We supply rehabilitation clinics, where therapists still lift patients with paralysed legs by hand. We want a powered lower limb exoskeleton that stands such a patient up and takes him through his first steps.

1. It carries a wearer of up to 90 kg whose legs give no help. It raises him from an ordinary armless chair within 4 s, stands, shifts his weight and takes steps of 200 mm, without crutches or a hoist.
2. Hips and knees each bend at least 90°.
3. It can be set for thighs of 430 to 490 mm (hip joint to knee joint) and shanks of 380 to 460 mm (knee joint to ankle joint). Patients keep their own flat shoes on, with soles up to 300 by 95 mm.
4. Mass without the patient: 45 kg at most.
5. Parked upright, it goes through a clear door opening of 900 mm.
6. A 45-minute session runs without a cable to the wall. The system voltage is 48 V, to suit the clinics' chargers.
7. Patient and therapist can each stop it. Neither a stop nor a loss of power may let the patient drop. It will be assessed to IEC 60601-1 and IEC 80601-2-78.
8. The standing patient can read its state and give simple commands.
9. Use is indoors, on dry, level floors, at 15 to 30 °C.
10. We expect to sell 20 a year. Parts and labour should stay under €40,000 each, tooling included.
11. The maker is a general precision shop with machining, sheet metal, welding and assembly. Its usual suppliers cover moulding, casting, forging, gears, additive manufacture, plastics forming, heat treatment, finishing, upholstery and electronics.

# The design

**What a limp wearer asks of each joint**

1. I add about 53 kg of machine to the 90 kg wearer, so one foot may bear 1,400 N. These load cases are estimates to be tested:
   - Knee at seat-off: about 120 kg, 0.33 m behind two knees, 120 × 9.81 × 0.33 / 2 = 194 N m each.
   - Hip roll on one leg: about 115 kg, 0.27 m inboard, 305 N m.
   - Ankle roll on one leg: 1,400 N × 0.12 m = 168 N m.
   - Ankle pitch at seat-off: all 143 kg, 0.125 m behind two ankles, 143 × 9.81 × 0.125 / 2 = 88 N m each.
   - Hip pitch with a leg held high: about 28 kg at 0.35 m, 96 N m.

2. Without crutches the machine must move its weight sideways as well as forwards. Each leg therefore has five driven axes: hip roll and pitch, knee, ankle pitch and roll. A chair asks for 90°, but the trunk must also lean forward to bring the weight over the feet. I give the hip 105°, the knee 108° and the ankle 25° each way.

**Drives that lie along the leg**

3. A strain-wave gear at each joint would be compact. At roughly €1,500 each, ten would take over a third of the cost aim. Ball screws with toothed belts use catalogue parts, and one large unit serves hip roll, hip pitch and knee, six times in all.

4. A motor in line with its screw would put the unit's end about 305 mm from its joint. Two need 610 mm, and the shortest thigh asked for is 430. Folded back beside the screw, each unit ends near 205 mm.

5. The large motor gives 1.27 N m. Through 22:60 teeth and a 4 mm lead at 85%, thrust is 1.27 × 60/22 × 2π × 0.85 / 0.004 = 4.6 kN.
   - Knee: the crank radius is 38 mm. Near 97° of bend the effective lever is 30 mm, so seat-off asks 6.5 kN for a moment; at the full 108° it is 26 mm, and the same load asks 7.5 kN, against a limit of 8.5 kN.
   - Hip pitch: the lever is 23 mm at full flexion, giving 105 N m rated.
   - Hip roll: a 75 mm lever gives about 340 N m.
   - The nut bears 18 kN static.

6. Each large unit swings on trunnions, so its crank or lever puts little side load on the screw. The nut's flats slide between the guide frame's walls, which stops it turning.

**An ankle beside the shoe**

7. The ankle axes sit 75 mm outboard of the foot's centre line, clear of the wearer's shoe. One small unit for roll alone would need a lever of 168 / 1.92 = 88 mm, beyond the shank cover's outer face at 77. Two units work together instead, 50 mm from the roll axis and 38 from the pitch axis. Equal strokes give 2 × 1.92 × 50 = 192 N m of roll. Opposite strokes give about 130 N m of pitch at 25°.

8. The foot plate spreads outward in a wing under the ankle. It rests on six 2 kN ring cells, which locate the load for balancing. Plain sleeves leave 1 mm of float, so the screws don't preload the cells.

**Carrying weight from outside the leg**

9. On one leg the hip arm twists under 305 + 1,130 × 0.075 = 390 N m. Its neck is a solid 50 by 20 mm in 7075: 390,000 / (0.258 × 50 × 20²) = 76 MPa. The hub's root sees roughly double at every step: its fatigue life must be worked out, then tested.

10. With the leg swayed outwards, the shank link takes about 1,400 × 0.18 = 250 N m in bending. An H section, 32 by 31 mm, keeps the index holes in the web, where bending strains it least; the section's edge sees about 87 MPa.

11. Each pitch shaft runs in two bushes 107 mm apart. At the knee, 8.5 kN of thrust puts 5.8 kN on the outer one, or 29 MPa on 20 by 10 mm. Both pitch modules bolt to one thigh rail, and a tie joins their outer plates. Index holes every 15 mm set thighs of 420 to 510 and shanks of 370 to 475 mm.

12. The thigh rests are 10 by 96 mm in section. The cuff's 650 N acts 140 mm from the rail: across two screw holes, 91,000 / 1,380 = 66 MPa, under a quarter of the tensile strength of 6061-T6. At 6 mm they would save about 1 kg but see 91,000 / 497 = 183 MPa, a thin margin to the yield at about 240. They are milled to shape, since 6061-T6 would crack in so tight a bend.

**Staying up when power goes**

13. Every motor has a brake that closes without current. A large one holds 10.7 kN, against 7.5 at the knee's full bend. Two belts run side by side, and either can hold the joint. A small board watches them and stops the machine if one parts.

14. Stop buttons on the console and on the back each open two channels, one for each of two contactors in series. The console arm rests on a stop by its own weight and lifts 20° by hand for sitting.

15. Each leg's amplifiers sit near their motors, so its conduits carry only supply, logic and CAN. The knee conduit is 255 mm long; full bend needs 235.

**Making twenty a year**

- Guide frames, shank links, hip arms, foot ears and foot plates: milled 7075. Brackets, rails, thigh rests and shank frames: milled 6061. Casting patterns don't pay at this number, and fits can be bored in one set-up.
- Pivot shafts: turned from 42CrMo4, ground and blackened. The hexagon flats carry the torque, so no keys are needed.
- Thigh cases and backpack shell: vacuum-formed ABS with draft. A plug costs far less than an injection mould.
- Knee and shank covers, lids and console: sintered PA12, because bosses, tongues and vents come without tooling.
- Most flat plates: laser-cut, with accurate holes finished on the mill.
- Pads, belts and straps: cut from foam and fabric; where webbing is screwed down, a bar clamps its whole width.
- Bought: motors, ball screws, belts, bearings, bushes, load cells, amplifiers, 48 V 10 Ah battery, contactors, buckles.

**Order of assembly and service**

1. Bond each motor's pulley to its shaft; build and tension the ten screw units.
2. Stack the hip blocks and roll units between the two pelvic beams.
3. Shrink each link on its shaft; stack bracket, link, inner plate, cranks, unit, block and outer plate. Choose the shim for 0.2 mm end float.
4. Bolt both modules to the rail; add tie, amplifier, covers, rests and cuff.
5. Assemble ankle, foot and shank; bolt the shank to its link, plug it in and close its cover; then glue on the foot's pads and heel cup.
6. Bolt the legs to the hip blocks; add backpack, corset and console.
7. Zero the sensors and test the stop circuit with a manikin.

For service, the shank lid comes off with two screws once its strap is open, and the thigh case with three.

**Check against the brief**

- 90 kg wearer: missed while the feet are so short; the drives are to be tested. Rated torques cover the estimated loads at hip roll and, taken singly, the ankle axes; the knee needs its peak torque at seat-off. Hip pitch has 105 N m against 96, too close for an estimate, so the leg's mass and lever must be worked out properly. Balance there is thin: fully leaned, the common centre of mass is reckoned only 38 mm ahead of the heel's edge. The foot and sole plates must reach farther back, and the rear load cells with them; how far has to be worked out for a stop in mid-rise, and it costs clearance in stepping.
- Rise within 4 s: to be tested under load; 93° of knee at 50°/s takes 1.9 s.
- 200 mm steps: the leg's reach allows them (2 × 790 × sin 7.3° = 201 mm at the shortest setting, and the hip extends 15°). Balance without crutches: to be tested.
- 90° bend: met; knee 108°, hip 102° before the cuffs press on the corset. Past 95° at the hip the console arm must be lifted.
- Leg lengths: met, 420 to 510 and 370 to 475 mm.
- Shoes: met; the foot pad is 338 by 104 mm, narrowing to 90 at the heel, as shoes do.
- 45 kg: missed, at about 53 kg. The ten braked motors alone weigh 9.9 kg. I see no cheap way to save 8 kg, and larger feet and second brakes add more: will the buyer take a heavier machine?
- 900 mm door: met, 778 mm parked. Stepping sways wider.
- 48 V: met. 45 minutes: to be tested; 480 Wh allows an average of 640 W.
- Two people can stop it: met. No drop: missed while the feet are so narrow and one broken pulley or failed brake can free a joint. The brakes hold the joints after a stop, a power cut or one lost belt, but a stop in mid-step freezes the pose, and its balance is to be tested. The controller therefore lifts a foot only once the centre of mass is well over the other, and then keeps its sideways speed well below that at which a frozen pose would tip. In the load case for ankle roll it lies only 75 + 68 − 120 = 23 mm inside the foot's inner edge; about 1 m up, it would tip from 0.023 × √(9.81 / 1) = 0.07 m/s. So the foot and sole plates must also reach farther inwards, where 232 mm lie free between the feet; how far has to be worked out, together with new places for the inner load cells and ribs. If both belts or the motor pulley fail, the joint is free, since the screw has no brake of its own. Losing both belts takes two faults, and the first stops the machine; but a single set screw could let the pulley slip on its shaft, so it is bonded there as well. A broken pulley, or a brake that doesn't close, would still free a joint by itself: a second brake, on the screw, has to be worked out before release.
- Both standards: not met while a stop or a single fault may drop the wearer; once that is mended, to be tested.
- Display and commands: met, with a screen, three keys and a stop on the console.
- Dry indoor use: suited by vents in the shank covers, backpack and console. The thigh cases have none, so heating is to be tested at 30 °C; if they run too hot, they need vents too.
- 20 a year: met by processes without hard tooling.
- €40,000: not costed; parts, labour and tooling are to be priced before release. Catalogue screws, one repeated unit and formed or printed covers serve it.

Also open are the short levers at the straight knee (16 mm) and extended hip (13 mm), which give only 74 and 60 N m rated, and ankle motors that share pitch and roll: roll on one leg alone takes 1.68 of each unit's 1.92 kN. The loads of a step must be worked out for both. Will the buyer take a fixed hip width? The corset closes only to 950 mm, so slim wearers need padding, which isn't in the model yet.

Open points, not yet in the model that follows:
- Release waits for longer and wider feet, a second brake on each screw, the loads and fatigue life still to be worked out, the costing, and a test of steps frozen on the new feet.
- A first machine can be built while the buyer decides on its mass.

design.py (build123d, millimetres) builds the pieces and their assembly, and ends with product, the parts list, where each made piece names the folder of its shop programs. Its other words: bodies: what moves as one, the first standing still; joins: how the copies of a body hold; joints: a tree, each at 0 in the pose drawn; flexible: thin and springy; loops: pins that close a linkage; couples: gears, screws, belts and cables; cables: drawn only; order: each copy with the way it comes from, and how far; show: about six seconds of the product at work; bends: pressed aside as the other moves; carries: the load of its use; yearly: how many are made in a year; spec: the ratings, loads, sizes and flows of such a product; drives: what moves each axis; tools: tool points with their payload; balances: it walks, flies, swims or balances; tolerances: datums, sizes and fits that matter, by piece. Part 1 of 4:

FILE: design.py
"""Lower limb rehabilitation exoskeleton: ten ball-screw axes. The wearer faces -y; his left is +x."""
import math
from collections import defaultdict
from contextlib import contextmanager
from types import SimpleNamespace as Sizes

from build123d import *


# ---- Skeleton. Leg pieces are drawn from the left side: X rearward, Y along the link, Z outward.
ANKLE_X, ANKLE_Y, ANKLE_Z = 259, -13, 125  # as near the shoe as its cover allows, and level with a shod ankle
SHANK, THIGH, INDEX = 385, 450, 15  # both lengths are set in steps of INDEX
SHANK_STEPS, THIGH_STEPS = range(-1, 7), range(-2, 5)  # shank 370 to 475, thigh 420 to 510
SHANK_LEAN, THIGH_LEAN = 3, 12
KNEE_BEND = SHANK_LEAN + THIGH_LEAN
KNEE_Y, KNEE_Z = ANKLE_Y - SHANK * math.sin(math.radians(SHANK_LEAN)), ANKLE_Z + SHANK * math.cos(math.radians(SHANK_LEAN))
HIP_Y, HIP_Z = KNEE_Y + THIGH * math.sin(math.radians(THIGH_LEAN)), KNEE_Z + THIGH * math.cos(math.radians(THIGH_LEAN))
ROLL_X, ROLL_Y, ROLL_LEVER = 200, 211, 75
HIP_FLEXION, HIP_EXTENSION, KNEE_FLEXION, TOES_UP, TOES_DOWN, ROLL = 105, 15, 108, 25, 25, 12
OVERRUN = 2  # each axis meets a stop within so many degrees past its range

# ---- Fits and threads
LEAD_IN, RUNNING, PRESS, DOWEL_PRESS, K6, N7 = 0.5, 0.04, 0.03, 0.02, 0.01, 0.03
DOWEL_SLIP, DOWEL_POSITION = 0.03, 0.02  # a pair of dowels is pressed into one piece and slips into the others; the zone in which each hole's axis lies
PITCH = {3: 0.5, 4: 0.7, 5: 0.8, 6: 1, 8: 1.25}
TAP_DRILL = {3: 2.5, 4: 3.3, 5: 4.2, 6: 5, 8: 6.8}
CLEAR = {3: 3.4, 4: 4.5, 5: 5.5, 6: 6.6, 8: 9}
SINK = {4: 9, 8: 18}
WASHER = {3: (7, 0.5), 4: (9, 0.8)}

# ---- Screw units: Z along the screw from the motor plate's face, the motor at +Y
LARGE = Sizes(name="Large", square=60, pilot=50, circle=70, bolt=4, flange=6, shaft=14, stack=79, brake=(48, 26), encoder=(40, 10),
              pinion=22, teeth=60, centres=50.7, bulkhead=19, home=17, stroke=67, tube=20, eye=11)
SMALL = Sizes(name="Small", square=40, pilot=30, circle=46, bolt=3, flange=4, shaft=8, stack=78, brake=(38, 30), encoder=(34, 14),
              pinion=16, teeth=48, centres=40.6, bulkhead=28, home=29, stroke=58, tube=22, eye=13)
SCREW_D, SCREW_LEAD, JOURNAL_D, TAIL_D = 12, 4, 10, 8
KEY, KEY_SEAT, KEY_WAY, SPINDLE_NUT = (3, 12), 1.8, 1.4, 5  # DIN 6885 key, and its depth in journal and pulley; height of the nut sunk in the pulley's end
NUT_D, NUT_L, NUT_FLANGE_D, NUT_FLANGE_T, NUT_FLATS, NUT_CIRCLE = 24, 40, 40, 10, 30, 32  # SFU1204-4 ball nut, with four circuits
TUBE_BORE, TUBE_FLANGE, EYE_W, EYE_END = 13, 6, 15, 11
FRAME_X, FRAME_Y, WINDOW, WALL_W, CAP_L, CAP_SCREW_X = 42, 38.4, 30.2, 28, 11, 15.5
FRAME_SCREWS = [(x, y) for x in (-16, 16) for y in (-14, 14)]
THRUST_D, THRUST_L, THRUST_PILOT, THRUST_SHOULDER = 30, 18, 2, 25  # two 7200 bearings; they stand proud and centre the motor plate
THRUST_SHIM, THRUST_NIP = (22, THRUST_D, 0.5), 0.03  # chosen to suit the measured pair, so that the motor plate nips the outer rings before it seats
TRUNNION_Z, TRUNNION_D, TRUNNION_L, SHOULDER_X = 10, 12, 8.5, 30
MOUNT_Y, MOUNT_Z = 13, 22  # bolts of the small unit
MOTOR_PLATE_T, BELT_PITCH, BELT_W, BELT_LAND, BELT_BACK = 6, 3, 6, 0.38, 0.8
HUB_Z, PULLEY_Z, PULLEY_END, PULLEY_FLANGE, SHAFT_FLAT, HUB_WALL = -3.3, -7, -20, 0.5, 1, 4
SHAFT_END, NUT_SEAT = PULLEY_END - PULLEY_FLANGE, PULLEY_END + SPINDLE_NUT
BELT_TRACKS = (PULLEY_Z - PULLEY_FLANGE - BELT_W / 2 - 0.1, PULLEY_END + BELT_W / 2 + 0.1)  # two belts side by side: either holds the joint alone
BELT_BOARD, BELT_BOARD_HOLES, BELT_SOCKET = (-16, -16, 16, 4), (-12, 12), (11, -10)  # watches them from the motor plate's far edge
BELT_TAKE_UP = 0.75  # the motor slides so far each way, to tension its belt
GUIDE_BUSH_WALL, GUIDE_BUSH_L = 1.5, 10
EYE_BUSH, FLANGED_BUSH, PIVOT_BUSH = (10, 12, 15), (12, 14, 8, 20, 1), (20, 23, 10, 30, 1.5)  # bore, seat, length in the seat, flange and its thickness

# ---- Pitch module of knee and hip: the joint at the origin, its unit toward +Y; levels are distances from the wearer's middle
CHEEK_X, FORK_X, LINK_X, PLATE_X, DECK_X, UNIT_X, OUTER_X = 250, 262.5, 265, 290, 300, 331, 362
LINK_T, OUTER_T, PLATE_T = 20, 8, DECK_X - PLATE_X
PIVOT_D, HEX, HEX_TURN, OUTER_BOSS, SHIM_T, END_FLOAT = PIVOT_BUSH[0], 22, 30, PIVOT_BUSH[2] - OUTER_T, 1, 0.2
OUTER_SHIM_X = OUTER_X - OUTER_BOSS - PIVOT_BUSH[4] - END_FLOAT - SHIM_T
LINK_HALF, LINK_HEAD, LINK_RIB, LINK_RAMP = 16, 34, (9, 11), (44, 58)  # below the bracket two ribs rise on the shank link's inner face
LINK_FLUTE = (14, 4)  # in its front and rear
LINK_GROOVE = (11, 7)  # in its outer face, over the index holes
CRANK_R, CRANK_T, CRANK_GAP, CRANK_PIN_END = 38, 8, 21, 8
LINK_HUB, HUB_ROOT, HUB_L = 36, 8, UNIT_X - CRANK_GAP / 2 - CRANK_T - LINK_X - LINK_T  # a link's hub reaches through the inner plate to the crank
KNEE_CRANK, HIP_CRANK = 122, 133.5  # direction of the crank with the joint straight
STOP_PIN, STOP_R, KNEE_STOP, HIP_STOP = (10, 36), 26, 125, -45  # it runs in a slot of the inner plate; its directions with the joint straight
TRUNNION_AT = (-39, 174.5)
BLOCK = (3, 37, 41, 68)
BLOCK_SCREWS, BLOCK_DOWELS, BLOCK_DOWEL = [(12, 46), (30, 59.5)], [(31, 44), (11, 61)], 8
POST_SCREW, PLATE_HALF, PLATE_END = 45, 55, 208
RAIL_SCREWS = [(a, b) for a in (-14, 34) for b in (169, 199)]
TIE_W, TIE_T, TIE_SCREWS = 36, 4, (145, 175)  # joins the two outer plates, so that the whole depth of the thigh bears its sideways moment
COVER_SCREW_Y, COVER_SCREW_X, COVER_BOSS = 51.5, (316, 346), 14
SENSOR_HOLES, SENSOR_W, BOARD_T, MAGNET = (30, 38), 14, 1.6, (6, 2.5)
SENSOR_T, SENSOR_GAP, SENSOR_SOCKET, MAGNET_CUP = 1, 0.5, 16, (9, 4)
CONDUIT_D, CLIP = 12, Sizes(width=10, band=1.2, screw=14, end=19)
KNEE_CLIP, HIP_CLIP, HIP_CLIP_SLANT = (-26, -12), (44, 284), 35  # their screws, on the outer plate and the hip bracket's front
LINK_CLIP, LINK_CLIP_SLANT = (-32, -30), 282  # holds the knee conduit's other end, on a lug beside the shank link's load path

# ---- Thigh, from the knee
RAIL_X, RIM_X, WALL, CASE_WALL, CASE_PLAY = 282, 301, 2.5, 2.35, 0.25  # the case is drawn from 4 mm sheet; the play allows for its paint and uneven wall
CASE_FRONT, CASE_BELLY, SEAM = -75, 102, 122
CASE_ROWS = [  # along, front, rear, rear edge of the outer face, height at the front, edge of the scoop
    (SEAM, CASE_FRONT, 61, 48, 86.5, -36), (150, CASE_FRONT, 82, 72, 86.5, -36), (185, CASE_FRONT, 97, 87, 86.5, -36), (215, CASE_FRONT, CASE_BELLY, 92, 86.5, -36),
    (245, CASE_FRONT, CASE_BELLY, 92, 86.5, -36), (275, CASE_FRONT, 100, 90, 86.5, -36), (325, CASE_FRONT, 95, 85, 72, -14), (355, CASE_FRONT, 91, 81, 72, -14),
    (420, -68, 82, 72, 72, -14), (494, -57, 70, 60, 72, -16)]
CASE_H, CASE_EDGE, DRAFT, WAIST = 88, 8, 3, 46  # the rows hold at the height of the waist
LEAN = math.tan(math.radians(DRAFT))
KNEE_ROWS = [  # along, front, rear, rear edge of the outer face; above the seam it slides inside the case
    (186, -72, 55.5, 43), (SEAM, -72, 55.5, 43), (87, -68, 51, 37), (30, -59, 54, 45), (0, -55, 56, 48), (-20, -53, 52, 44), (-35, -51, 43, 35), (-47, -49, 30, 22)]
KNEE_H, KNEE_EDGE = 85, 6
COVER_BLOCK, COVER_BLOCK_AT, COVER_BLOCK_HOLES, FRONT_BOSS = (10, 20, 9), (-50, 62), 5, 13  # takes the knee cover's front screw
POST_SCREW_Z, FRONT_POSTS, REAR_POST, POST = 18, (166, 318), 231.5, (12, 10, 26)
POST_INSET = (CASE_WALL + POST[1] / 2) * math.hypot(1, LEAN) - (WAIST + RIM_X - DECK_X) * LEAN
CASE_POSTS = [(CASE_FRONT + POST_INSET, w) for w in FRONT_POSTS] + [(CASE_BELLY - POST_INSET, REAR_POST)]
STRIP = (36, 226, 2)
AMPLIFIER, AMPLIFIER_BASE, AMPLIFIER_FLAT, AMPLIFIER_EDGE = (60, 100, 19), 7, 46, 20  # size, base, holes in its face and edge
THIGH_AMPLIFIER = (73.5, 255)

# ---- Shank, from the ankle's centre
ROD_Y, ROD_X, ROD_L, ROD_EYE = 38, 50, 42, 11.5
ROD_PIN, BALL_SEAT, BALL_W, BALL_D, ROD_T = 8, 16, 8, 13, 5  # GE8C spherical bearings
COLUMN_HALF, COLUMN_WEB, COLUMN_IN, COLUMN_OUT, COLUMN_TOP = ROD_Y - FRAME_X / 2, 10, LINK_X + LINK_T - ANKLE_X, 69, 282
FORK_IN, FORK_OUT, FORK_R, CROTCH, FORK_SHOULDER = 10, 18, 11, 21.5, (21, 36)
CROSS_D, CROSS_FLATS, CROSS_JOURNAL = 28, (FORK_IN - 1.1, 12), FLANGED_BUSH[0] - 2 * RUNNING  # its flats meet the stops
EAR_IN, EAR_T, EAR_JAW, EAR_SCREWS = 30, 16, 6, (-5, 27)
EAR_NOSE, EAR_NOSE_TOP, EAR_RELIEF, EAR_PIN_L = ROD_X + 11, 9, 5, 24
SHANK_UNIT, SHANK_BOLTS, SHANK_COVER_SCREWS, SHANK_AMPLIFIER, TRAY_T = 227, (225, 270), (186, 216), (36, 143), 4
SHANK_BOX, SHANK_NECK = (-67, -22, 88, 77), (-36, -10, 28, 38)  # front, inner, rear, outer
SHANK_LEVELS, SHANK_CORNER, SHANK_WALL, LID_SCREWS = (-15, 247, 311), 10, 2, [(-12, 29), (12, 29)]
SHANK_STRAP, STRAP_TAB = (179, 65), (46, 55, 16)

# ---- Foot, about its centre line
FOOT_X, TREAD_T, SOLE_T, SOLE_GAP, FOOT_T, SHOE_T, PAD_T = 184, 2, 4, 2, 17, 10, 5
FLOAT = 1  # the sleeves stand so far above the foot plate, so that the screws put no load on the cells
FOOT_TOP = TREAD_T + SOLE_T + SOLE_GAP + FOOT_T
FOOT = [(-68, -259, 4), (-59, -268, 4), (59, -268, 4), (68, -259, 4), (68, -128, 20), (156, -34, 20), (156, 52, 20), (68, 112, 20), (68, 150, 12), (-68, 150, 12)]
FOOT_CORNERS = [(x, y) for y in (-256, 138) for x in (-57, 57)]
FOOT_SCREWS, SLEEVE_D = [*FOOT_CORNERS, (62, -112)], 8
LOAD_CELLS, CELL_D, CELL_H = [*FOOT_CORNERS, (FOOT_CORNERS[0][0], ANKLE_Y), (145, 9)], 19, 4  # round the corner screws, at the inner edge and under the wing
FOOT_SKIN, HEEL_BOSS = 2, 6
FOOT_POCKETS = [  # in the foot plate's underside; the ribs between them taper from the ears to each cell
    [(-48, -266), (44, -266), (62, -238), (53, -136), (34, -128), (-48, -249)], [(-66, -247), (-52, -247), (25, -117), (-66, -117)],
    [(-66, -114), (27, -114), (61, -52), (-47, -19), (-66, -19)], [(-47, -13), (62, -38), (62, 12)],
    [(-66, -7), (-47, -7), (63, 26), (54, 40), (-66, 40)], [(-66, 43), (52, 43), (21, 87), (-48, 130), (-66, 130)], [(-66, 148), (48, 148), (60, 112), (62, 74), (28, 98)],
    [(112, -78), (154, -33, 18), (154, 4), (112, 4)], [(112, 14), (154, 14), (154, 51, 18), (68, 109), (80, 56), (112, 36)]]
SOLE_WINDOWS = [[(-62, -245), (58, -245), (58, -134), (-62, -134)], [(-60, -126), (52, -126), (52, -24), (-60, -24)], [(-60, -2), (52, -2), (52, 127), (-60, 127)],
                [(60, -100), (82, -100), (133, -45), (133, 58), (60, 107)]]
SHOE = [(-58, -264, 40), (48, -264, 46), (48, -130, 100), (42, -60, 100), (42, 76, 42), (-50, 76, 42), (-50, -60, 100), (-58, -130, 100)]
HEEL = [(42, -30), *SHOE[4:6], (-50, -30)]
HEEL_T, HEEL_H, STRAP_T = 3, 116, 2
ANKLE_STRAP, ANKLE_WEBBING = [(6, -100, 18), (42, -100, 24), *SHOE[4:6], (-50, -36, 18)], 25
HEEL_BACK, HEEL_CLAMP, STRAP_SLOT = SHOE[4][1] + HEEL_T, (-4, 65), (6, 44)
TOE_STRAP, TOE_STRAP_Y = (-58, 48, 67, 46), -160  # inner, outer, height, radius
GAITER, GAITER_T, GAITER_H = [(-16, -1), (-16, -58.5, 14), (66, -58.5, 35), (66, 58.5, 35), (-16, 58.5, 14), (-16, 1)], 1.5, 86
FOOT_BOARD, FOOT_BOARD_X, FOOT_BOARD_HOLES, FOOT_WAY = (48, 57), 14, [(-20, 0), (-2, -24), (-2, 24)], (52, 0)  # from the ankle
CELL_SOCKETS, FOOT_SOCKETS = [(19, 9 * k - 22.5) for k in range(len(LOAD_CELLS))], [(-14, -14), (-14, 14)]

# ---- Pelvis: X across, Y up from the hip axes
BEAM_GAP, BEAM_T, BEAM_BOSS, BEAM_FLOOR = 62, 8, 18, 2
BEAM = [(237, -48, 30), (237, 110, 4), (218, 133, 4)]  # one half
BEAM_FRONT, BEAM_REAR = ROLL_Y - BEAM_GAP / 2 - BEAM_T, ROLL_Y + BEAM_GAP / 2 + BEAM_T
ROLL_STOP, ROLL_TAIL = (-32, 33), (43, 169.7, 7)  # the post between the hip block's lever and tail, from the roll axis; the tail's reach, direction and radius
BEAM_POSTS = [(ROLL_X + ROLL_STOP[0], ROLL_STOP[1]), (ROLL_X, -39), (203, 102), (100, -36)]  # two stand close by each bearing, against its wedging
BEAM_INNER_SCREWS, BEAM_END_SCREWS = [(78, 56), (50, -39)], [(226, 60), (226, 98)]
BEAM_WAY, BEAM_COVER_SCREW, POST_D, POST_PILOT = (150, -27), 104, 18, 12
BEAM_GROMMET, LEAD_GROMMET, CONDUIT_HOLE, ARM_LEAD = (12, 16, 22), (5.5, 10, 13), 15, 5  # bore, hole, lip
BEAM_COVER = [(BEAM[1][0], 56), *BEAM[1:], *[(-x, y, r) for x, y, r in BEAM[:0:-1]], (-BEAM[1][0], 56)]
SENSOR_COVER_SCREWS, SENSOR_COVER_H, SENSOR_COVER_SEAT = [(ROLL_X - 24, -27), (ROLL_X + 16, 26)], 14, 10
BELT_GUARD, BELT_GUARD_SCREW = 330, 75
ROLL_TRUNNION, ROLL_D, ROLL_SEAT, ROLL_W, HIP_BLOCK_T = 36, 25, 47, 15, 40  # 32005 bearings
ARM_HALF, ARM_NECK, ARM_SCREWS = 27, 50, [(a, b) for a in (-11, 11) for b in (-17, 17)]
LEVER_SCREW = (HIP_BLOCK_T + CRANK_GAP) / 4
PACK, PACK_DEPTH, PACK_EDGE, PACK_WALL, BACK_T = [(222, -92, 50), (246, 55, 110), (190, 175, 200), (170, 300, 60)], 80, 16, 2, 3  # one half
PACK_POSTS, PACK_WAY, ARM_WAY = [(150, -60), (130, 260), (22, 207)], (227, 42), (170, 160)  # the last posts take a blow on the stop button
BATTERY, BATTERY_Y, BATTERY_STRAPS, BATTERY_SCREW, BATTERY_STOP, BATTERY_SHEET = (246, 78, 64), 11, (-115.5, 115.5), 52, (13, 18), 3
STOP_BOARD, COMPUTER, BOARD_INSET, SPACER_H, LUG_T = (90, 60), (100, 72), 4, 5, 3
STOP_BOARD_AT, COMPUTER_AT, IMU_AT, PACK_AMPLIFIER_AT = (-62, 250), (58, 250), (0, 190), (100, 172)
RELAYS_AT, FUSE_AT, BUS_AT = [(-140, 178), (-102, 178)], (-140, 100), (-40, 152)
CONVERTER_AT, SMALL_FUSES_AT = (-140, 226), [(-178, 136), (104, 84)]
STOP_AT, SWITCH_AT, SOCKET_AT = (0, 215), (-70, 110), (70, 110)
STOP_SOCKETS = Sizes(supply=(-33, -24), relays=[(-22, -24), (-6, -24)], stop=(-30, 24), console=(12, -24), computer=(38, -7), can=[(x, 24) for x in (-14, 0, 14, 28)])

# ---- Harness, in plan
SUPPORT_T, CORSET_T, CORSET_Z, CORSET_H, BELT_LEVELS, BELT_H = 6, 8, 1014, 196, (1025, 1119), 80
CORSET_BACK, CORSET_SIDE, CORSET_FRONT, CORSET_SCREW = BEAM_FRONT - SUPPORT_T - STRAP_T - CORSET_T, 180, -200, 60
CORSET, CORSET_END = [(-CORSET_SIDE, -138, 84), (-72, CORSET_FRONT, 120)], 50  # one half of the belly pad, and where the back pad's wings end
CORSET_REAR, CORSET_LAP = (CORSET_SIDE, CORSET_BACK, 46), 36  # the belly pad's ends slide inside the back pad
LOOP_W, LOOP_ALONG, RING, RING_WIRE, RING_Y, PULL_LOOP, SEWN_LAP = 42, 54, (22, 88, 7), 6, (72, -50), (42, 12), 36
RING_WELD = 28  # along a long side, from its middle
CLAMP_W, CLAMP_T, CLAMP_EDGE = 20, 2, 9  # bars that clamp the webbing across its whole width
CUFF_AT, CUFF_H, CUFF_T, CUFF_STRAP_Z, WEBBING = (142, -9, 585), 80, 8, 54, 38
CUFF = [(-26, -82, 26), (82, -82, 76), (82, 36, 70), (36, 82, 60), (-36, 82, 60), (-82, 36, 70), (-82, -26, 26)]
BUCKLE, BUCKLE_BAR, KNEE_PAD, KNEE_PAD_AT = (56, 9), (24, 4, 6.5), (72, 10), (2, 16)
REST_Y, REST_Z, REST_H, REST_T, REST_STEP, LINER_T = 88, 620, 96, 10, 131, 5
REST = [(RAIL_X, 98), (RAIL_X, 52, 17), (222, 52, 36), (186, REST_Y, 60), (98, REST_Y, 60), (68, 58)]
REST_SCREWS, CUFF_ANCHOR = [(75, 42), (75, 82), (92, 80)], (CUFF_AT[0], REST_Y, CUFF_AT[2] + CUFF_STRAP_Z - REST_Z)
LINER = [(210, 64), *REST[3:]]

# ---- Console: Y forward along its face, Z out of the face
ARM_X, ARM_Z, ARM_RISE, ARM_L, ARM_TUBE, ARM_PLATE_T, ARM_TIP_SCREW = -300, 1059, 2, 421, (40, 20, 2), 12, 16
ARM_CORNER, ARM_HINGE, ARM_TAIL, ARM_LIFT, ARM_CHEEK, HINGE_PIN = 3, 26, 11, 20, 8, 8  # the arm lifts out of the way of the thigh
CONSOLE_HALF = [(33, 0, 16), (36, 48, 34), (65, 76, 24), (65, 162, 26)]
CONSOLE_TILT, CONSOLE_BASE, CONSOLE_LID, CONSOLE_ROOT = 42, 22, 16, (0, -8, -2)
CONSOLE_SCREWS = [(x * s, y) for x, y in ((22, 36), (48, 146)) for s in (-1, 1)]
CONSOLE_BOARD, DISPLAY, DISPLAY_HOLES, DISPLAY_Y = (80, 56), (80, 36), (75, 31), 122  # 1602 display
CONSOLE_KEYS, CONSOLE_STOP = [(x, 80) for x in (-26, 0, 26)], (0, 52)
CONSOLE_VENTS, CONSOLE_NOTCH = [(-22, 88), (22, 88)], (128, -6)
CONSOLE_SOCKETS = Sizes(lead=(-14, -21), stop=(-29, -21), keys=(16, -21), display=(-26, 21))

ADD, CUT = Mode.ADD, Mode.SUBTRACT
UP, DOWN, EAST, WEST, NORTH, SOUTH = (0, 0, 1), (0, 0, -1), (1, 0, 0), (-1, 0, 0), (0, 1, 0), (0, -1, 0)
FEATURES = []  # holes, turned profiles and bent strips as they are drawn, for the machine programs


# ======== Sketches and features
def polar(r, degrees):
    return r * math.cos(math.radians(degrees)), r * math.sin(math.radians(degrees))


def diagonals(circle):
    return [polar(circle / 2, a) for a in (45, 135, 225, 315)]


def corners(size, inset=0, at=(0, 0)):
    return [(at[0] + i * (size[0] / 2 - inset), at[1] + j * (size[1] / 2 - inset)) for i in (-1, 1) for j in (-1, 1)]


def both_sides(half):
    return [*half, *[(-p[0], *p[1:]) for p in half[::-1]]]


def level(points, z):
    return [(x, y, z) for x, y in points]


def outline(points):
    """A closed outline through (x, y) or (x, y, corner radius)."""
    with BuildSketch() as sketch:
        Polygon(*[p[:2] for p in points], align=None)
        for x, y, r in (p for p in points if len(p) > 2 and p[2]):
            fillet(sketch.vertices().sort_by_distance((x, y, 0))[0], r)
    return sketch.sketch


def box(x0, y0, x1, y1, r=0):
    return outline([(x0, y0, r), (x1, y0, r), (x1, y1, r), (x0, y1, r)])


def oblong(w, h, r=0, at=(0, 0)):
    return box(at[0] - w / 2, at[1] - h / 2, at[0] + w / 2, at[1] + h / 2, r)


def discs(d, points=((0, 0),)):
    with BuildSketch() as sketch:
        with Locations(*points):
            Circle(d / 2)
    return sketch.sketch


def hexagon(flats, facing=0):
    with BuildSketch() as sketch:
        RegularPolygon(flats / 2, 6, major_radius=False, rotation=facing)
    return sketch.sketch


def lobes(circles):
    """The outline of a taut band laid anticlockwise round circles (x, y, r); a negative r lies outside it."""
    pairs = list(zip(circles, circles[1:] + circles[:1]))
    normals = [math.atan2(b[1] - a[1], b[0] - a[0]) - math.acos((a[2] - b[2]) / math.dist(a[:2], b[:2])) for a, b in pairs]
    on = lambda c, t: (c[0] + c[2] * math.cos(t), c[1] + c[2] * math.sin(t))
    with BuildSketch() as sketch:
        with BuildLine():
            for k, (a, b) in enumerate(pairs):
                wrap = (normals[k] - normals[k - 1]) % math.copysign(math.tau, a[2])
                ThreePointArc(on(a, normals[k - 1]), on(a, normals[k - 1] + wrap / 2), on(a, normals[k]))
                Line(on(a, normals[k]), on(b, normals[k]))
        make_face()
    return sketch.sketch


def turn_at(a, b, c):
    """Heading into corner b, and the turn there (left is positive), in radians."""
    heading = math.atan2(b[1] - a[1], b[0] - a[0])
    return heading, (math.atan2(c[1] - b[1], c[0] - b[0]) - heading + math.pi) % math.tau - math.pi


def beside(path, gap, closed=False):
    """The path moved to its right by gap, its radii following."""
    moved = []
    for k, p in enumerate(path):
        if closed or 0 < k < len(path) - 1:
            heading, turn = turn_at(path[k - 1], p, path[(k + 1) % len(path)])
        else:
            a, b = path[:2] if k == 0 else path[-2:]
            heading, turn = math.atan2(b[1] - a[1], b[0] - a[0]), 0
        reach, way = gap / math.cos(turn / 2), heading + turn / 2
        moved.append((p[0] + reach * math.sin(way), p[1] - reach * math.cos(way), *[r + gap * math.copysign(1, turn) for r in p[2:]]))
    return moved


def pad(sketch, low, high, mode=ADD, plane=Plane.XY):
    extrude(plane.offset(low) * sketch, amount=high - low, dir=plane.z_dir, mode=mode)


def turned(profile, mode=ADD):
    """Revolves the closed profile (radius, z) about Z."""
    FEATURES.append(Sizes(kind="turned", profile=profile))
    revolve(Plane.XZ * outline(profile), Axis.Z, mode=mode)


def stepped(start, *steps, bore=0, edge=LEAD_IN):
    """Profile of a shaft from z = start through steps (diameter, end), with a lead-in on both ends."""
    points, z = [], start
    for d, end in steps:
        points, z = points + [(d / 2, z), (d / 2, end)], end
    first, last = points[0][0], points[-1][0]
    return [(bore / 2, start), (first - edge, start), (first, start + edge), *points[1:-1], (last, z - edge), (last - edge, z), (bore / 2, z)]


def strip(path, thickness, width, lift=0):
    """A bent strip standing on z = 0, on the right of the path and lift away from it."""
    face = beside(path, lift)
    FEATURES.append(Sizes(kind="strip", path=face, thickness=thickness, width=width))
    pad(outline(beside(face, thickness) + face[::-1]), 0, width)


def hole(kind, points, way, d, depth, blind, mouth, core, run_out):
    cone = core / 2 / math.tan(math.radians(59))
    top = [(0, 0), (mouth / 2, 0), (d / 2, (mouth - d) / 2)] if mouth else [(0, 0), (d / 2, 0)]
    below = [(core / 2, depth), (core / 2, depth + run_out)] if run_out else []
    end = [*below, (0, depth + run_out + cone)] if blind else [(0, depth)]
    cutter = Solid.revolve(Face(Wire.make_polygon([(r, 0, z) for r, z in [*top, (d / 2, depth), *end]])), 360, Axis.Z)
    add([Plane(p, z_dir=way).location * cutter for p in points], mode=CUT)
    FEATURES.append(Sizes(kind=kind, points=points, way=way, d=d, depth=depth, blind=blind, mouth=mouth, core=core, run_out=run_out))


def drill(points, way, d, depth, blind=False, sink=0):
    hole("drill", points, way, d, depth, blind, sink, d, 0)


def tap(points, way, d, depth, blind=False):
    hole("tap", points, way, d, depth, blind, 0, TAP_DRILL[d], 3 * PITCH[d])


def ream(points, way, d, depth, blind=False):
    hole("ream", points, way, d, depth, blind, round(d) + 2 * LEAD_IN, round(d) - (0.2 if d <= 13 else 0.5), 1.5)


def bore(points, way, d, depth):
    """An H7 seat with a flat floor."""
    hole("bore", points, way, d, depth, False, d + 2 * LEAD_IN, d, 0)


def window(points, way, size, depth):
    """An upright rectangle cut through a flat run of a strip."""
    for p in points:
        pad(oblong(*size[::-1]), 0, depth, CUT, Plane(p, x_dir=UP, z_dir=way))
    FEATURES.append(Sizes(kind="window", points=points, way=way, size=size))


def other_hand(shape):
    with BuildPart() as part:
        add(shape.mirror(Plane.YZ))
    FEATURES.append(Sizes(kind="mirror"))
    return part.part


def flowing(rows, count):
    """Rows at even steps, on curves through the given ones that never overshoot."""
    rates = [[(v - u) / (b[0] - a[0]) for u, v in zip(a, b)] for a, b in zip(rows, rows[1:])]
    slopes = [rates[0], *([2 * p * q / (p + q) if p * q > 0 else 0 for p, q in zip(a, b)] for a, b in zip(rates, rates[1:])), rates[-1]]
    for i in range(count):
        along = rows[0][0] + (rows[-1][0] - rows[0][0]) * i / (count - 1)
        k = next(k for k in range(len(rates)) if (along - rows[k][0]) * (along - rows[k + 1][0]) < 1e-6)
        h = rows[k + 1][0] - rows[k][0]
        t = (along - rows[k][0]) / h
        yield [(1 + 2 * t) * (1 - t) ** 2 * a + t * (1 - t) ** 2 * h * p + t * t * (3 - 2 * t) * b + t * t * (t - 1) * h * q for a, b, p, q in zip(rows[k], rows[k + 1], slopes[k], slopes[k + 1])]


def case_section(row, height, inset, slope, floor, rake):
    """Section of a thigh cover: front, scoop, flat face and bevelled back, its corners blended. rake: draft along the thigh."""
    along, front, rear, face, *scoop = row
    back = inset * (math.hypot(1, slope) - 1)
    crown = [(front + 3, height - 1.5, 13)]
    if scoop:
        low, edge = scoop
        crown = [(front + 3, low, 14), ((front + edge) / 2 + 7, low + 0.4, 5), (edge, height, 6)]
    path = [(front - (WAIST - floor) * LEAN, floor, 0), (front, WAIST, 10), *crown, (face - back, height, 9), *[(rear - back + (WAIST - z) * LEAN, z, r) for z, r in ((height - 20, 9), (floor, 0))]]
    points = [Vector(u, along - rake * z, z) for u, high, _ in beside(path, inset) for z in [max(high, floor)]]
    edges, last = [], points[0]
    for k in range(1, len(path) - 1):
        blend = path[k][2] + inset * math.tan(turn_at(*path[k - 1:k + 2])[1] / 2)
        a, b = (points[k] + (points[j] - points[k]).normalized() * blend for j in (k - 1, k + 1))
        edges, last = edges + [Edge.make_line(last, a), Edge.make_bezier(a, points[k], b)], b
    return Wire([*edges, Edge.make_line(last, points[-1]), Edge.make_line(points[-1], points[0])])


def case_body(rows, height, edge, wall=0, past=0):
    """A thigh cover as a solid, open at its first row and rounded off beyond its last; with wall, the room in it."""
    way = math.copysign(1, rows[-1][0] - rows[0][0])
    rows = list(flowing(rows, 30))
    near = [(rows[max(k - 1, 0)], rows[min(k + 1, len(rows) - 1)]) for k in range(len(rows))]
    slopes = [(b[2] - a[2]) / (b[0] - a[0]) for a, b in near]
    sections = [case_section(row, height, wall, slope, -past, way * LEAN * max(0, k - 21) / 8) for k, (row, slope) in enumerate(zip(rows, slopes))]
    arc = [polar(edge - wall, a) for a in (20, 40, 60, 80)]
    end = [case_section([rows[-1][0] + way * rise, *rows[-1][1:]], height, edge - out, slopes[-1], -past, way * LEAN) for out, rise in arc]
    beyond = case_section([2 * a - b for a, b in zip(*rows[:2])], height, wall, slopes[0], -past, -way * LEAN)
    mouth = [Solid.make_loft([beyond, sections[0]])] if past else []
    return Solid.make_loft(sections).fuse(Solid.make_loft([sections[-1], *end]), *mouth, glue=True, tol=0.01)


# ======== Screw units
def cap_z(unit):
    return unit.home + NUT_L + TUBE_FLANGE + unit.stroke


def eye_z(unit):
    """From the push tube's flange face to its eye."""
    return TUBE_FLANGE + unit.stroke + CAP_L + unit.eye


def far_edge(unit):
    """Of the motor plate, past the motor's whole slide."""
    return unit.centres + unit.square / 2 + 1


def pitch_radius(teeth):
    return teeth * BELT_PITCH / math.tau


def guide_frame(unit):
    """A bearing block and two walls, between which the ball nut's flats slide."""
    end = cap_z(unit) + CAP_L
    pad(box(-FRAME_Y / 2, 0, FRAME_Y / 2, end), -FRAME_X / 2, FRAME_X / 2, plane=Plane.YZ)
    pad(box(-WINDOW / 2, unit.bulkhead, WINDOW / 2, end + 10, 5.5), -FRAME_X, FRAME_X, CUT, Plane.YZ)
    for s in (-1, 1):  # the walls bear no thrust, and are only as wide as the nut's flats
        pad(oblong(FRAME_X, 2 * FRAME_Y, at=(s * (FRAME_X + WALL_W) / 2, 0)), unit.bulkhead + 9, cap_z(unit) - 2, CUT)
    bore([(0, 0, 0)], UP, THRUST_D, THRUST_L - THRUST_PILOT)
    pad(discs(THRUST_SHOULDER), 0, THRUST_L - 1, CUT)
    tap(level(FRAME_SCREWS, 0), UP, 4, 12, blind=True)
    for s in (-1, 1):
        drill([(s * CAP_SCREW_X, s * FRAME_Y / 2, end - CAP_L / 2)], (0, -s, 0), CLEAR[4], (FRAME_Y - WINDOW) / 2, sink=SINK[4])


def make_large_guide_frame():
    with BuildPart() as frame:
        guide_frame(LARGE)
        pad(discs(THRUST_SHOULDER), 0, LARGE.bulkhead + 2, CUT)  # the nut's nose runs in here
        for s in (-1, 1):  # trunnions
            plane = Plane((0, 0, TRUNNION_Z), z_dir=(s, 0, 0))
            pad(discs(18), FRAME_X / 2, SHOULDER_X - 0.1, plane=plane)
            pad(discs(TRUNNION_D - RUNNING), FRAME_X / 2, SHOULDER_X + TRUNNION_L, plane=plane)
        ends = frame.edges().filter_by(GeomType.CIRCLE).sort_by(Axis.X)
        chamfer([ends[0], ends[-1]], 0.3)
    return frame.part


def make_small_guide_frame():
    with BuildPart() as frame:
        guide_frame(SMALL)
        drill([(0, 0, THRUST_L - 1)], UP, SCREW_D + 2, SMALL.bulkhead - THRUST_L + 1)
        drill([(FRAME_X / 2, s * MOUNT_Y, MOUNT_Z) for s in (-1, 1)], WEST, CLEAR[6], FRAME_X)
        for s in (-1, 1):
            ream([(s * FRAME_X / 2, 0, MOUNT_Z)], (-s, 0, 0), 6, 8, blind=True)
    return frame.part


def guide_cap(unit):
    with BuildPart() as cap:
        pad(oblong(FRAME_X, WINDOW, 1), 0, CAP_L)
        pad(discs(unit.tube + 1), 0, CAP_L, CUT)
        bore([(0, 0, 0)], UP, unit.tube + 2 * GUIDE_BUSH_WALL, GUIDE_BUSH_L)
        for s in (-1, 1):
            tap([(s * CAP_SCREW_X, s * WINDOW / 2, CAP_L / 2)], (0, -s, 0), 4, 10, blind=True)
    return cap.part


def make_large_guide_cap():
    return guide_cap(LARGE)


def make_small_guide_cap():
    return guide_cap(SMALL)


def motor_plate(unit):
    half, near, far = unit.square / 2, unit.centres - unit.square / 2, far_edge(unit)
    flare = [(FRAME_X / 2 + 1, near - 12, 8), (half, near, 4)] if half > FRAME_X / 2 else [(FRAME_X / 2 + 1, near, 8)]
    with BuildPart() as plate:
        pad(outline(both_sides([(FRAME_X / 2 + 1, -FRAME_Y / 2 - 1, 3), *flare, (half, far, 3)])), -MOTOR_PLATE_T, 0)
        pad(discs(THRUST_SHOULDER), -MOTOR_PLATE_T, 0, CUT)
        bore([(0, 0, 0)], DOWN, THRUST_D + 0.05, THRUST_PILOT + THRUST_SHIM[2] - THRUST_NIP)
        bore([(0, unit.centres, 0)], DOWN, unit.pilot + 2 * BELT_TAKE_UP, MOTOR_PLATE_T)
        drill(level(FRAME_SCREWS, -MOTOR_PLATE_T), UP, CLEAR[4], MOTOR_PLATE_T, sink=SINK[4])
        tap([(x, y + unit.centres, 0) for x, y in diagonals(unit.circle)], DOWN, unit.bolt, MOTOR_PLATE_T)
        tap([(x, far, -MOTOR_PLATE_T / 2) for x in BELT_BOARD_HOLES], SOUTH, 3, 5.2, blind=True)
    return plate.part


def make_large_motor_plate():
    return motor_plate(LARGE)


def make_small_motor_plate():
    return motor_plate(SMALL)


def push_tube(unit):
    turned(stepped(0, (NUT_FLANGE_D, TUBE_FLANGE), (unit.tube - RUNNING, eye_z(unit) + EYE_END)))
    drill([(0, 0, 0)], UP, TUBE_BORE, unit.stroke + 4, blind=True)
    pad(oblong(NUT_FLANGE_D + 2, NUT_FLATS - 0.4), 0, 2 * eye_z(unit), Mode.INTERSECT)
    tap(level(diagonals(NUT_CIRCLE), 0), UP, 4, TUBE_FLANGE)


def make_large_push_tube():
    eye = eye_z(LARGE)
    with BuildPart() as tube:
        push_tube(LARGE)
        for s in (-1, 1):
            pad(oblong(10, LARGE.tube, at=(s * (EYE_W / 2 + 5), 0)), eye - 11, eye + EYE_END, CUT)
        ream([(EYE_W / 2, 0, eye)], WEST, EYE_BUSH[1], EYE_W)
    return tube.part


def make_small_push_tube():
    eye, d = eye_z(SMALL), SMALL.tube
    with BuildPart() as tube:
        push_tube(SMALL)
        pad(oblong(d, BALL_W + 0.1), eye - SMALL.eye, eye + EYE_END, CUT)  # fork for the link
        pad(oblong(d, 2, at=(0, -d / 2)), eye - 11, eye + EYE_END, CUT)  # flat on which the drill starts
        ream([(0, 1 - d / 2, eye)], NORTH, ROD_PIN - DOWEL_PRESS, d - 1)
    return tube.part


# ======== Pitch modules
def magnet_seat(end):
    bore([(0, 0, end)], DOWN, MAGNET_CUP[0] + 0.1, MAGNET_CUP[1])


def make_magnet_cup():
    """Keeps the sensor's magnet off the steel shaft, which would short its field"""
    with BuildPart() as cup:
        r, high = MAGNET_CUP[0] / 2, MAGNET_CUP[1]
        turned([(0, -high), (r, -high), (r, -0.2), (r - 0.2, 0), (0, 0)])
        bore([(0, 0, 0)], DOWN, MAGNET[0] + 0.1, MAGNET[1])
    return cup.part


def bracket(cheek, posts, pocket, post_screw, clip_screw=None):
    """The fork's inner cheek, with the posts on which the inner plate is bolted."""
    top = PLATE_X - FORK_X
    with BuildPart() as part:
        pad(outline(cheek), CHEEK_X - FORK_X, 0)
        for post in posts:
            pad(outline(post), 0, top)
        pad(pocket, CHEEK_X + 3 - FORK_X, 0, CUT)
        bore([(0, 0, 0)], DOWN, PIVOT_BUSH[1], FORK_X - CHEEK_X)
        tap(level(BLOCK_SCREWS, top), DOWN, 8, 23, blind=True)
        ream(level(BLOCK_DOWELS, top), DOWN, BLOCK_DOWEL - DOWEL_PRESS, 11, blind=True)
        tap([(post_screw, 0, top)], DOWN, 5, 12, blind=True)
        if clip_screw:
            tap([clip_screw], WEST, 4, 11, blind=True)
    return part.part


def make_left_knee_bracket():
    _, low, rear, high = BLOCK
    cheek = [(-52, -18, 2), (-30, -18, 20), (-14, -24, 20), (24, -24, 24), (33, low, 5.5), (rear, low, 2), (rear, high + 2, 4), (-32, high + 2, 8), (-52, 24, 20)]
    top_post = [(-20, low + 14, 4), (0, low, 10), (rear, low, 2), (rear, high + 2, 4), (-20, high + 2, 4)]
    front_post = [(-52, -18, 2), (-38, -18, 2), (-38, 17, 2), (-52, 17, 2)]
    return bracket(cheek, [top_post, front_post], lobes([(-31, 31, 10), (-16, 29, 9.5), (-29.5, 44, 9.2)]), -POST_SCREW)


def make_right_knee_bracket():
    return other_hand(make_left_knee_bracket())


def make_left_hip_bracket():
    near, low, _, high = BLOCK
    front = [(52, 20, 20), (PLATE_HALF, 34, 20), (PLATE_HALF, high, 6)]
    cheek = [(-42, -42, 40), (52, -42, 40), *front, (near - 6, high, 6), (-42, 16, 36)]
    post = [(near, low, 3), (38, low, 12), (38, -8, 3), (51, -8, 3), (52, 2), *front, (near, high, 3)]
    return bracket(cheek, [post], arc_slot(130, 310, 19), POST_SCREW, (PLATE_HALF, HIP_CLIP[0], HIP_CLIP[1] - FORK_X))


def make_right_hip_bracket():
    return other_hand(make_left_hip_bracket())


def arc_slot(start, end, width=STOP_PIN[0] + 0.6):
    """A slot round the joint, between two directions."""
    with BuildSketch() as sketch:
        with BuildLine(mode=Mode.PRIVATE):
            way = CenterArc((0, 0), STOP_R, start, end - start)
        SlotArc(way, width)
    return sketch.sketch


def make_inner_plate():
    top, spare = PLATE_T / 2, OVERRUN / 2
    with BuildPart() as plate:
        pad(outline(both_sides([(52, -40, 36), (52, 20, 20), (PLATE_HALF, 34, 20), (PLATE_HALF, PLATE_END, 4)])), -top, top)
        pad(discs(LINK_HUB + 10), -top, top, CUT)
        pad(arc_slot(KNEE_STOP, KNEE_STOP + KNEE_FLEXION + spare), -top, top, CUT)
        pad(arc_slot(HIP_STOP - HIP_EXTENSION - spare, HIP_STOP + HIP_FLEXION + spare), -top, top, CUT)
        for opening in ((-43, 84, -5, 153), (5, 78, 43, 153), (-43, 38, -5, 74), (-3, 163, 23, 198)):
            pad(box(*opening, 10), -top, top, CUT)
        ream([(*TRUNNION_AT, top)], DOWN, FLANGED_BUSH[1], PLATE_T)
        ream(level(BLOCK_DOWELS, top), DOWN, BLOCK_DOWEL + DOWEL_SLIP, PLATE_T)
        drill(level(BLOCK_SCREWS, top), DOWN, CLEAR[8], PLATE_T)
        drill([(s * POST_SCREW, 0, top) for s in (-1, 1)], DOWN, CLEAR[5], PLATE_T)
        drill([(COVER_BLOCK_AT[0], COVER_BLOCK_AT[1] - COVER_BLOCK_HOLES, top)], DOWN, CLEAR[3], PLATE_T)
        tap(level(RAIL_SCREWS, top), DOWN, 6, PLATE_T)
    return plate.part


def make_left_outer_plate():
    with BuildPart() as plate:
        pad(lobes([(0, 0, 19), (*BLOCK_DOWELS[0], 9), (*BLOCK_SCREWS[1], 11), (0, TIE_SCREWS[1], 13), (*TRUNNION_AT, 13), (*KNEE_CLIP, 5.5)]), 0, OUTER_T)
        pad(discs(34), -OUTER_BOSS, 0)
        pad(lobes([(-16, 34, 9), (-24, 126, 12)]), 0, OUTER_T, CUT)
        bore([(0, 0, -OUTER_BOSS)], UP, *PIVOT_BUSH[1:3])
        tap([(0, y, OUTER_T) for y in TIE_SCREWS], DOWN, 8, OUTER_T)
        ream([(*TRUNNION_AT, 0)], UP, FLANGED_BUSH[1], OUTER_T)
        ream(level(BLOCK_DOWELS, 0), UP, BLOCK_DOWEL - DOWEL_PRESS, OUTER_T)
        drill(level(BLOCK_SCREWS, OUTER_T), DOWN, CLEAR[8], OUTER_T, sink=SINK[8])
        tap([(0, y, OUTER_T) for y in SENSOR_HOLES], DOWN, 3, OUTER_T)
        tap([(*KNEE_CLIP, OUTER_T)], DOWN, 4, OUTER_T)
    return plate.part


def make_right_outer_plate():
    return other_hand(make_left_outer_plate())


def make_thigh_tie():
    index = sorted({y - k * INDEX for y in TIE_SCREWS for k in THIGH_STEPS} | {THIGH - y for y in TIE_SCREWS})
    with BuildPart() as tie:
        pad(box(-TIE_W / 2, index[0] - 13, TIE_W / 2, index[-1] + 13, 12), 0, TIE_T)
        drill([(0, y, TIE_T) for y in index], DOWN, 8.2, TIE_T)
    return tie.part


def make_spacer_block():
    half = (OUTER_X - DECK_X) / 2
    with BuildPart() as block:
        pad(box(*BLOCK), -half, half)
        drill(level(BLOCK_SCREWS, half), DOWN, CLEAR[8], 2 * half)
        ream(level(BLOCK_DOWELS, half), DOWN, BLOCK_DOWEL + DOWEL_SLIP, 2 * half)
        tap([(BLOCK[2], COVER_SCREW_Y, x - UNIT_X) for x in COVER_SCREW_X], WEST, 4, 12, blind=True)
    return block.part


def make_pivot_shaft():
    start, hex_end, end = FORK_X - PIVOT_BUSH[2] - LEAD_IN - LINK_X, UNIT_X + CRANK_GAP / 2 + CRANK_T - LINK_X, OUTER_X + OUTER_T - SENSOR_GAP - LINK_X
    with BuildPart() as shaft:
        profile = stepped(start, (PIVOT_D - RUNNING, 0), (HEX - 0.4, hex_end), (PIVOT_D - RUNNING, end))
        turned([*profile[:5], (HEX / 2 + 2, 1.5), (HEX / 2 + 2, hex_end - 1.5), *profile[5:]])
        pad(hexagon(HEX + PRESS), -20, end, Mode.INTERSECT)
        drill([(0, 0, start)], UP, 14.5, 88, blind=True)
        magnet_seat(end)
    return shaft.part


def make_crank_plate():
    with BuildPart() as crank:
        pad(lobes([(0, 0, 18), (CRANK_R, 0, 10)]), 0, CRANK_T)
        pad(hexagon(HEX, HEX_TURN), 0, CRANK_T, CUT)
        ream([(CRANK_R, 0, CRANK_T)], DOWN, CRANK_PIN_END, CRANK_T)
    return crank.part


def make_crank_pin():
    with BuildPart() as pin:
        turned(stepped(-CRANK_T, (CRANK_PIN_END + PRESS, 0), (EYE_BUSH[0] - RUNNING, CRANK_GAP), (CRANK_PIN_END + PRESS, CRANK_GAP + CRANK_T)))
    return pin.part


def ring(inner, outer, length, edge=0.3):
    with BuildPart() as part:
        turned(stepped(0, (outer, length), bore=inner, edge=edge))
    return part.part


def make_short_sleeve():
    return ring(PIVOT_D + 0.2, 27, OUTER_SHIM_X - UNIT_X - CRANK_GAP / 2 - CRANK_T)


def link_hub(crank, stop):
    """It is shrunk on the shaft's hexagon, and is long enough to pass the leg's sideways moment."""
    top, end, r = LINK_T / 2, LINK_T / 2 + HUB_L, LINK_HUB / 2
    turned([(0, 0), (r + HUB_ROOT + 1, 0), (r + HUB_ROOT + 1, top), (r, top, HUB_ROOT), (r, end), (0, end)])
    bore([(0, 0, end)], DOWN, HEX - 0.4, LINK_T + HUB_L)  # the broach's pilot
    pad(hexagon(HEX, crank + HEX_TURN), -top, end, CUT)
    ream([(*polar(STOP_R, stop), -top)], UP, STOP_PIN[0] - DOWEL_PRESS, LINK_T + HUB_ROOT / 4)

def make_shank_link():
    """An H in section: the index holes pierce only its web, where the sideways moment strains it least. Its round head keeps an even gap to the bracket."""
    half, top, (start, full) = LINK_HALF, LINK_T / 2, LINK_RAMP
    index = sorted({z - k * INDEX - SHANK for z in SHANK_BOLTS for k in SHANK_STEPS})
    inner, end = -top - LINK_RIB[1], index[0] - 10
    channel = lambda wide, head, middle=0: outline([(middle - wide / 2, end - 1), (middle + wide / 2, end - 1), *[(middle + s * wide / 2, head, wide / 2 - 0.1) for s in (1, -1)]])
    with BuildPart() as link:
        pad(lobes([(0, 0, LINK_HEAD), (*LINK_CLIP, 5.5), (-half - 70, -84, -70), (2 - half, end + 2, 2), (half - 2, end + 2, 2), (half + 80, -74, -80)]), inner, top)
        pad(outline([(-top, 2 * LINK_HEAD), (inner, 2 * LINK_HEAD), (inner, -full), (-top, -start, 20)]), -2 * LINK_HEAD, 2 * LINK_HEAD, CUT, Plane.ZY)
        pad(channel(2 * (half - LINK_RIB[0]), 0), inner, -top, CUT)
        pad(box(-2 * LINK_HEAD, end, -half - 6, 0), inner, -top, CUT)  # room for the conduit's clip
        pad(channel(LINK_GROOVE[0], -full), top - LINK_GROOVE[1], top, CUT)
        for s in (-1, 1):
            pad(channel(LINK_FLUTE[0], -full, (inner + top) / 2), *sorted((s * (half - LINK_FLUTE[1]), s * LINK_HEAD)), CUT, Plane.ZY)
        link_hub(KNEE_CRANK, KNEE_STOP)
        drill([(0, y, -top) for y in index], UP, 8.2, LINK_T - LINK_GROOVE[1])
        tap([(*LINK_CLIP, -top)], UP, 4, 9, blind=True)
    return link.part


def make_mirrored_shank_link():
    return other_hand(make_shank_link())


def make_hip_arm():
    """Solid, for it bears the leg's sideways moment as torsion."""
    top, pad_at = LINK_T / 2, ROLL_Y - HIP_Y
    end = pad_at + HIP_BLOCK_T / 2 - 5
    with BuildPart() as arm:
        pad(lobes([(0, 0, LINK_HEAD + 1), (56, -ARM_NECK / 2 - 40, -40), (end, 5 - ARM_HALF, 5), (end, ARM_HALF - 5, 5), (56, ARM_NECK / 2 + 40, -40)]), -top, top)
        link_hub(HIP_CRANK, HIP_STOP + 180)
        drill([(pad_at + a, b, -top) for a, b in ARM_SCREWS], UP, CLEAR[8], LINK_T)
        ream([(pad_at + a, 0, -top) for a, _ in ARM_SCREWS[::2]], UP, 6 + DOWEL_SLIP, LINK_T)
    return arm.part


def make_mirrored_hip_arm():
    return other_hand(make_hip_arm())


# ======== Thigh
def rest_screws():
    """Where the two thigh rests are screwed to the rail."""
    spots = [Vector(y - KNEE_Y, REST_Z + z - KNEE_Z).rotate(Axis.Z, THIGH_LEAN) for y, z in REST_SCREWS]
    return [(p.X, p.Y + step) for step in (0, REST_STEP) for p in spots]


def amplifier_screws():
    return [(THIGH_AMPLIFIER[0] + AMPLIFIER_BASE / 2, THIGH_AMPLIFIER[1] + s * AMPLIFIER_EDGE) for s in (-1, 1)]


def make_left_thigh_rail():
    web, top, groove = PLATE_X - RAIL_X, DECK_X - RAIL_X, PLATE_HALF + 0.1
    edge = [(-65, 36, 2), (-groove, 36, 2), (-groove, 101, 8), (62, 101, 4), (62, 124, 20), (84, 150, 60), (CASE_BELLY + 2, 205, 120), (CASE_BELLY + 2, 245, 120), (94, 358, 6), (CASE_FRONT, 354, 4), (CASE_FRONT, SEAM, 60)]
    with BuildPart() as rail:
        pad(outline(edge), 0, top)
        pad(box(-groove, 0, groove, THIGH), web, top, CUT)  # both inner plates lie here, and the knee's slides
        for pocket in ((-53, 107, -23, 240), (-5, 107, 25, 240), (-53, 296, 53, 348), (-25, 246, 5, 290), (23, 246, 53, 290)):
            pad(box(*pocket, 8), 2, top, CUT)
        for pocket in ((84, 243, 96, 292), (60, 283, 72, 298), (60, 243, 72, 268), (60, 318, 90, 335), (60, 183, 88, 201), (-70.5, 174, -58.5, 310), (-70.5, 124, -58.5, 158)):
            pad(box(*pocket, 5.5), 2, top, CUT)
        index = sorted({(a, b - k * INDEX) for a, b in RAIL_SCREWS for k in THIGH_STEPS})
        drill(level(index + [(-a, THIGH - b) for a, b in RAIL_SCREWS], web), DOWN, CLEAR[6], web)
        drill(level(CASE_POSTS, top), DOWN, CLEAR[4], top)
        drill(level(amplifier_screws(), top), DOWN, CLEAR[3], 5)
        bore(level(amplifier_screws(), 0), UP, 6.5, top - 4)
        tap(level(rest_screws(), 0), UP, 6, top)
    return rail.part


def make_right_thigh_rail():
    return other_hand(make_left_thigh_rail())


def case_posts():
    """Each post leans with the wall that lies on its -Y face."""
    return [Pos(u, along, DECK_X) * Rot(0, 0, math.copysign(90, u)) * Rot(-DRAFT, 0, 0) for u, along in CASE_POSTS]


def case_screws():
    """On the case's painted face, Z outward."""
    return [post * Plane((0, -POST[1] / 2 - CASE_WALL - CASE_PLAY, POST_SCREW_Z), x_dir=UP, z_dir=SOUTH).location for post in case_posts()]


def case_room():
    return case_body(CASE_ROWS, CASE_H, CASE_EDGE, CASE_WALL, 4)


def make_left_thigh_case():
    with BuildPart() as case:
        add(case_body(CASE_ROWS, CASE_H, CASE_EDGE))
        add(case_room(), mode=CUT)
        for screw in case_screws():
            face = Plane(Pos(0, 0, -RIM_X) * screw).offset(0.5)
            drill([face.origin], -face.z_dir, CLEAR[5], CASE_WALL + 1)
    return case.part


def make_right_thigh_case():
    return other_hand(make_left_thigh_case())


def front_cover_screw():
    return COVER_BLOCK_AT[0] - COVER_BLOCK[0] / 2 - FRONT_BOSS, COVER_BLOCK_AT[1] + COVER_BLOCK_HOLES, DECK_X + COVER_BLOCK_HOLES


def make_cover_block():
    with BuildPart() as block:
        pad(oblong(*COVER_BLOCK[:2]), 0, COVER_BLOCK[2])
        tap([(0, -COVER_BLOCK_HOLES, 0)], UP, 3, COVER_BLOCK[2])
        tap([(COVER_BLOCK[0] / 2, COVER_BLOCK_HOLES, COVER_BLOCK_HOLES)], WEST, 3, COVER_BLOCK[0])
    return block.part


def make_left_knee_cover():
    spots = [(COVER_SCREW_Y, x - RIM_X) for x in COVER_SCREW_X]
    with BuildPart() as cover:
        add(case_body(KNEE_ROWS, KNEE_H, KNEE_EDGE))
        add(case_body(KNEE_ROWS, KNEE_H, KNEE_EDGE, WALL, 1), mode=CUT)
        pad(box(-90, SEAM + 2, 90, THIGH), -1, 30, CUT)  # the sleeve passes over the case post and the leads
        pad(discs(12, spots), BLOCK[2], BLOCK[2] + COVER_BOSS, plane=Plane.YZ)
        drill([(BLOCK[2] + COVER_BOSS, *p) for p in spots], WEST, CLEAR[4], COVER_BOSS)
        _, along, high = front_cover_screw()
        face = COVER_BLOCK_AT[0] - COVER_BLOCK[0] / 2
        pad(discs(7, [(along, high - RIM_X)]), face - FRONT_BOSS, face, plane=Plane.YZ)
        drill([(face, along, high - RIM_X)], WEST, CLEAR[3], FRONT_BOSS)
        pad(box(-70, -10, -20, 72, 8), -70, -36, CUT, Plane.YZ)  # notch for the conduit
    return cover.part


def make_right_knee_cover():
    return other_hand(make_left_knee_cover())


def make_case_post():
    with BuildPart() as post:
        foot = Plane.XY.rotated((DRAFT, 0, 0))
        pad(oblong(*POST[:2]), -1, POST[2])
        split(bisect_by=foot)
        tap([(0, 0, 0)], foot.z_dir, 4, 9, blind=True)
        tap([(0, -POST[1] / 2, POST_SCREW_Z)], NORTH, 4, POST[1])
    return post.part


def make_case_strip():
    with BuildPart() as part:
        pad(oblong(*STRIP[:2], 8), 0, STRIP[2])
        drill([(0, w - sum(FRONT_POSTS) / 2, STRIP[2]) for w in FRONT_POSTS], DOWN, CLEAR[4], STRIP[2])
    return part.part


def clamp_screws(webbing):
    return [(0, s * (webbing / 2 - CLAMP_EDGE)) for s in (-1, 1)]


def clamp_holes(at, webbing):
    """Those of an upright clamp bar."""
    return [(*at[:2], at[2] + z) for _, z in clamp_screws(webbing)]


def clamp_bar(webbing, thickness=CLAMP_T):
    with BuildPart() as bar:
        pad(oblong(CLAMP_W, webbing, 3), 0, thickness)
        drill(level(clamp_screws(webbing), thickness), DOWN, CLEAR[5], thickness)
    return bar.part


def make_strap_clamp():
    return clamp_bar(WEBBING)


def make_belt_clamp():
    return clamp_bar(BELT_H)


def make_cuff_spacer():
    return clamp_bar(WEBBING, LINER_T)


def make_left_thigh_rest():
    """Milled to shape, for 6061-T6 would crack in so tight a bend."""
    with BuildPart() as rest:
        pad(outline(beside(REST, REST_T) + REST[::-1]), 0, REST_H)
        drill([(RAIL_X, y, z) for y, z in REST_SCREWS], WEST, CLEAR[6], REST_T)
        tap(clamp_holes(CUFF_ANCHOR, WEBBING), NORTH, 5, REST_T)
    return rest.part


def make_right_thigh_rest():
    return other_hand(make_left_thigh_rest())


def band(path, thickness, width, lift=0):
    with BuildPart() as part:
        strip(path, thickness, width, lift)
    return part.part


def opened(loop, *end):
    """A loop cut open between its last corner and its first; end: points (from the cut, outward, radius) of each end."""
    a, b = Vector(*loop[-1][:2]), Vector(*loop[0][:2])
    along = (b - a).normalized()
    tail = lambda s: [(p.X, p.Y, *r) for reach, rise, *r in end for p in [(a + b) / 2 + along * s * reach + along.cross(Vector(UP)) * rise]]
    return [*tail(1), *loop, *tail(-1)[::-1]]


def buckled(loop):
    """A strap round the loop, its ends folded back round the buckle's bars."""
    at, wide, high = BUCKLE_BAR
    r, rise = wide / 2 + STRAP_T, high + 2 * STRAP_T
    return opened(loop, (at + 12, rise), (at - r, rise, r), (at - r, 0, r))


def make_rest_liner():
    with BuildPart() as liner:
        strip(LINER, LINER_T, REST_H, -LINER_T)
        window([CUFF_ANCHOR], SOUTH, (CLAMP_W + 1, WEBBING + 1), LINER_T)
    return liner.part


def make_mirrored_rest_liner():
    return other_hand(make_rest_liner())


def make_knee_pad():
    return flat(discs(KNEE_PAD[0]), KNEE_PAD[1])


def make_cuff():
    with BuildPart() as cuff:
        strip(opened(CUFF, (1, 0)), CUFF_T, CUFF_H)
        window([(0, CUFF[3][1], CUFF_STRAP_Z)], NORTH, (CLAMP_W + 1, WEBBING + 1), CUFF_T)  # the clamp lies deep in the foam
    return cuff.part


def make_mirrored_cuff():
    return other_hand(make_cuff())
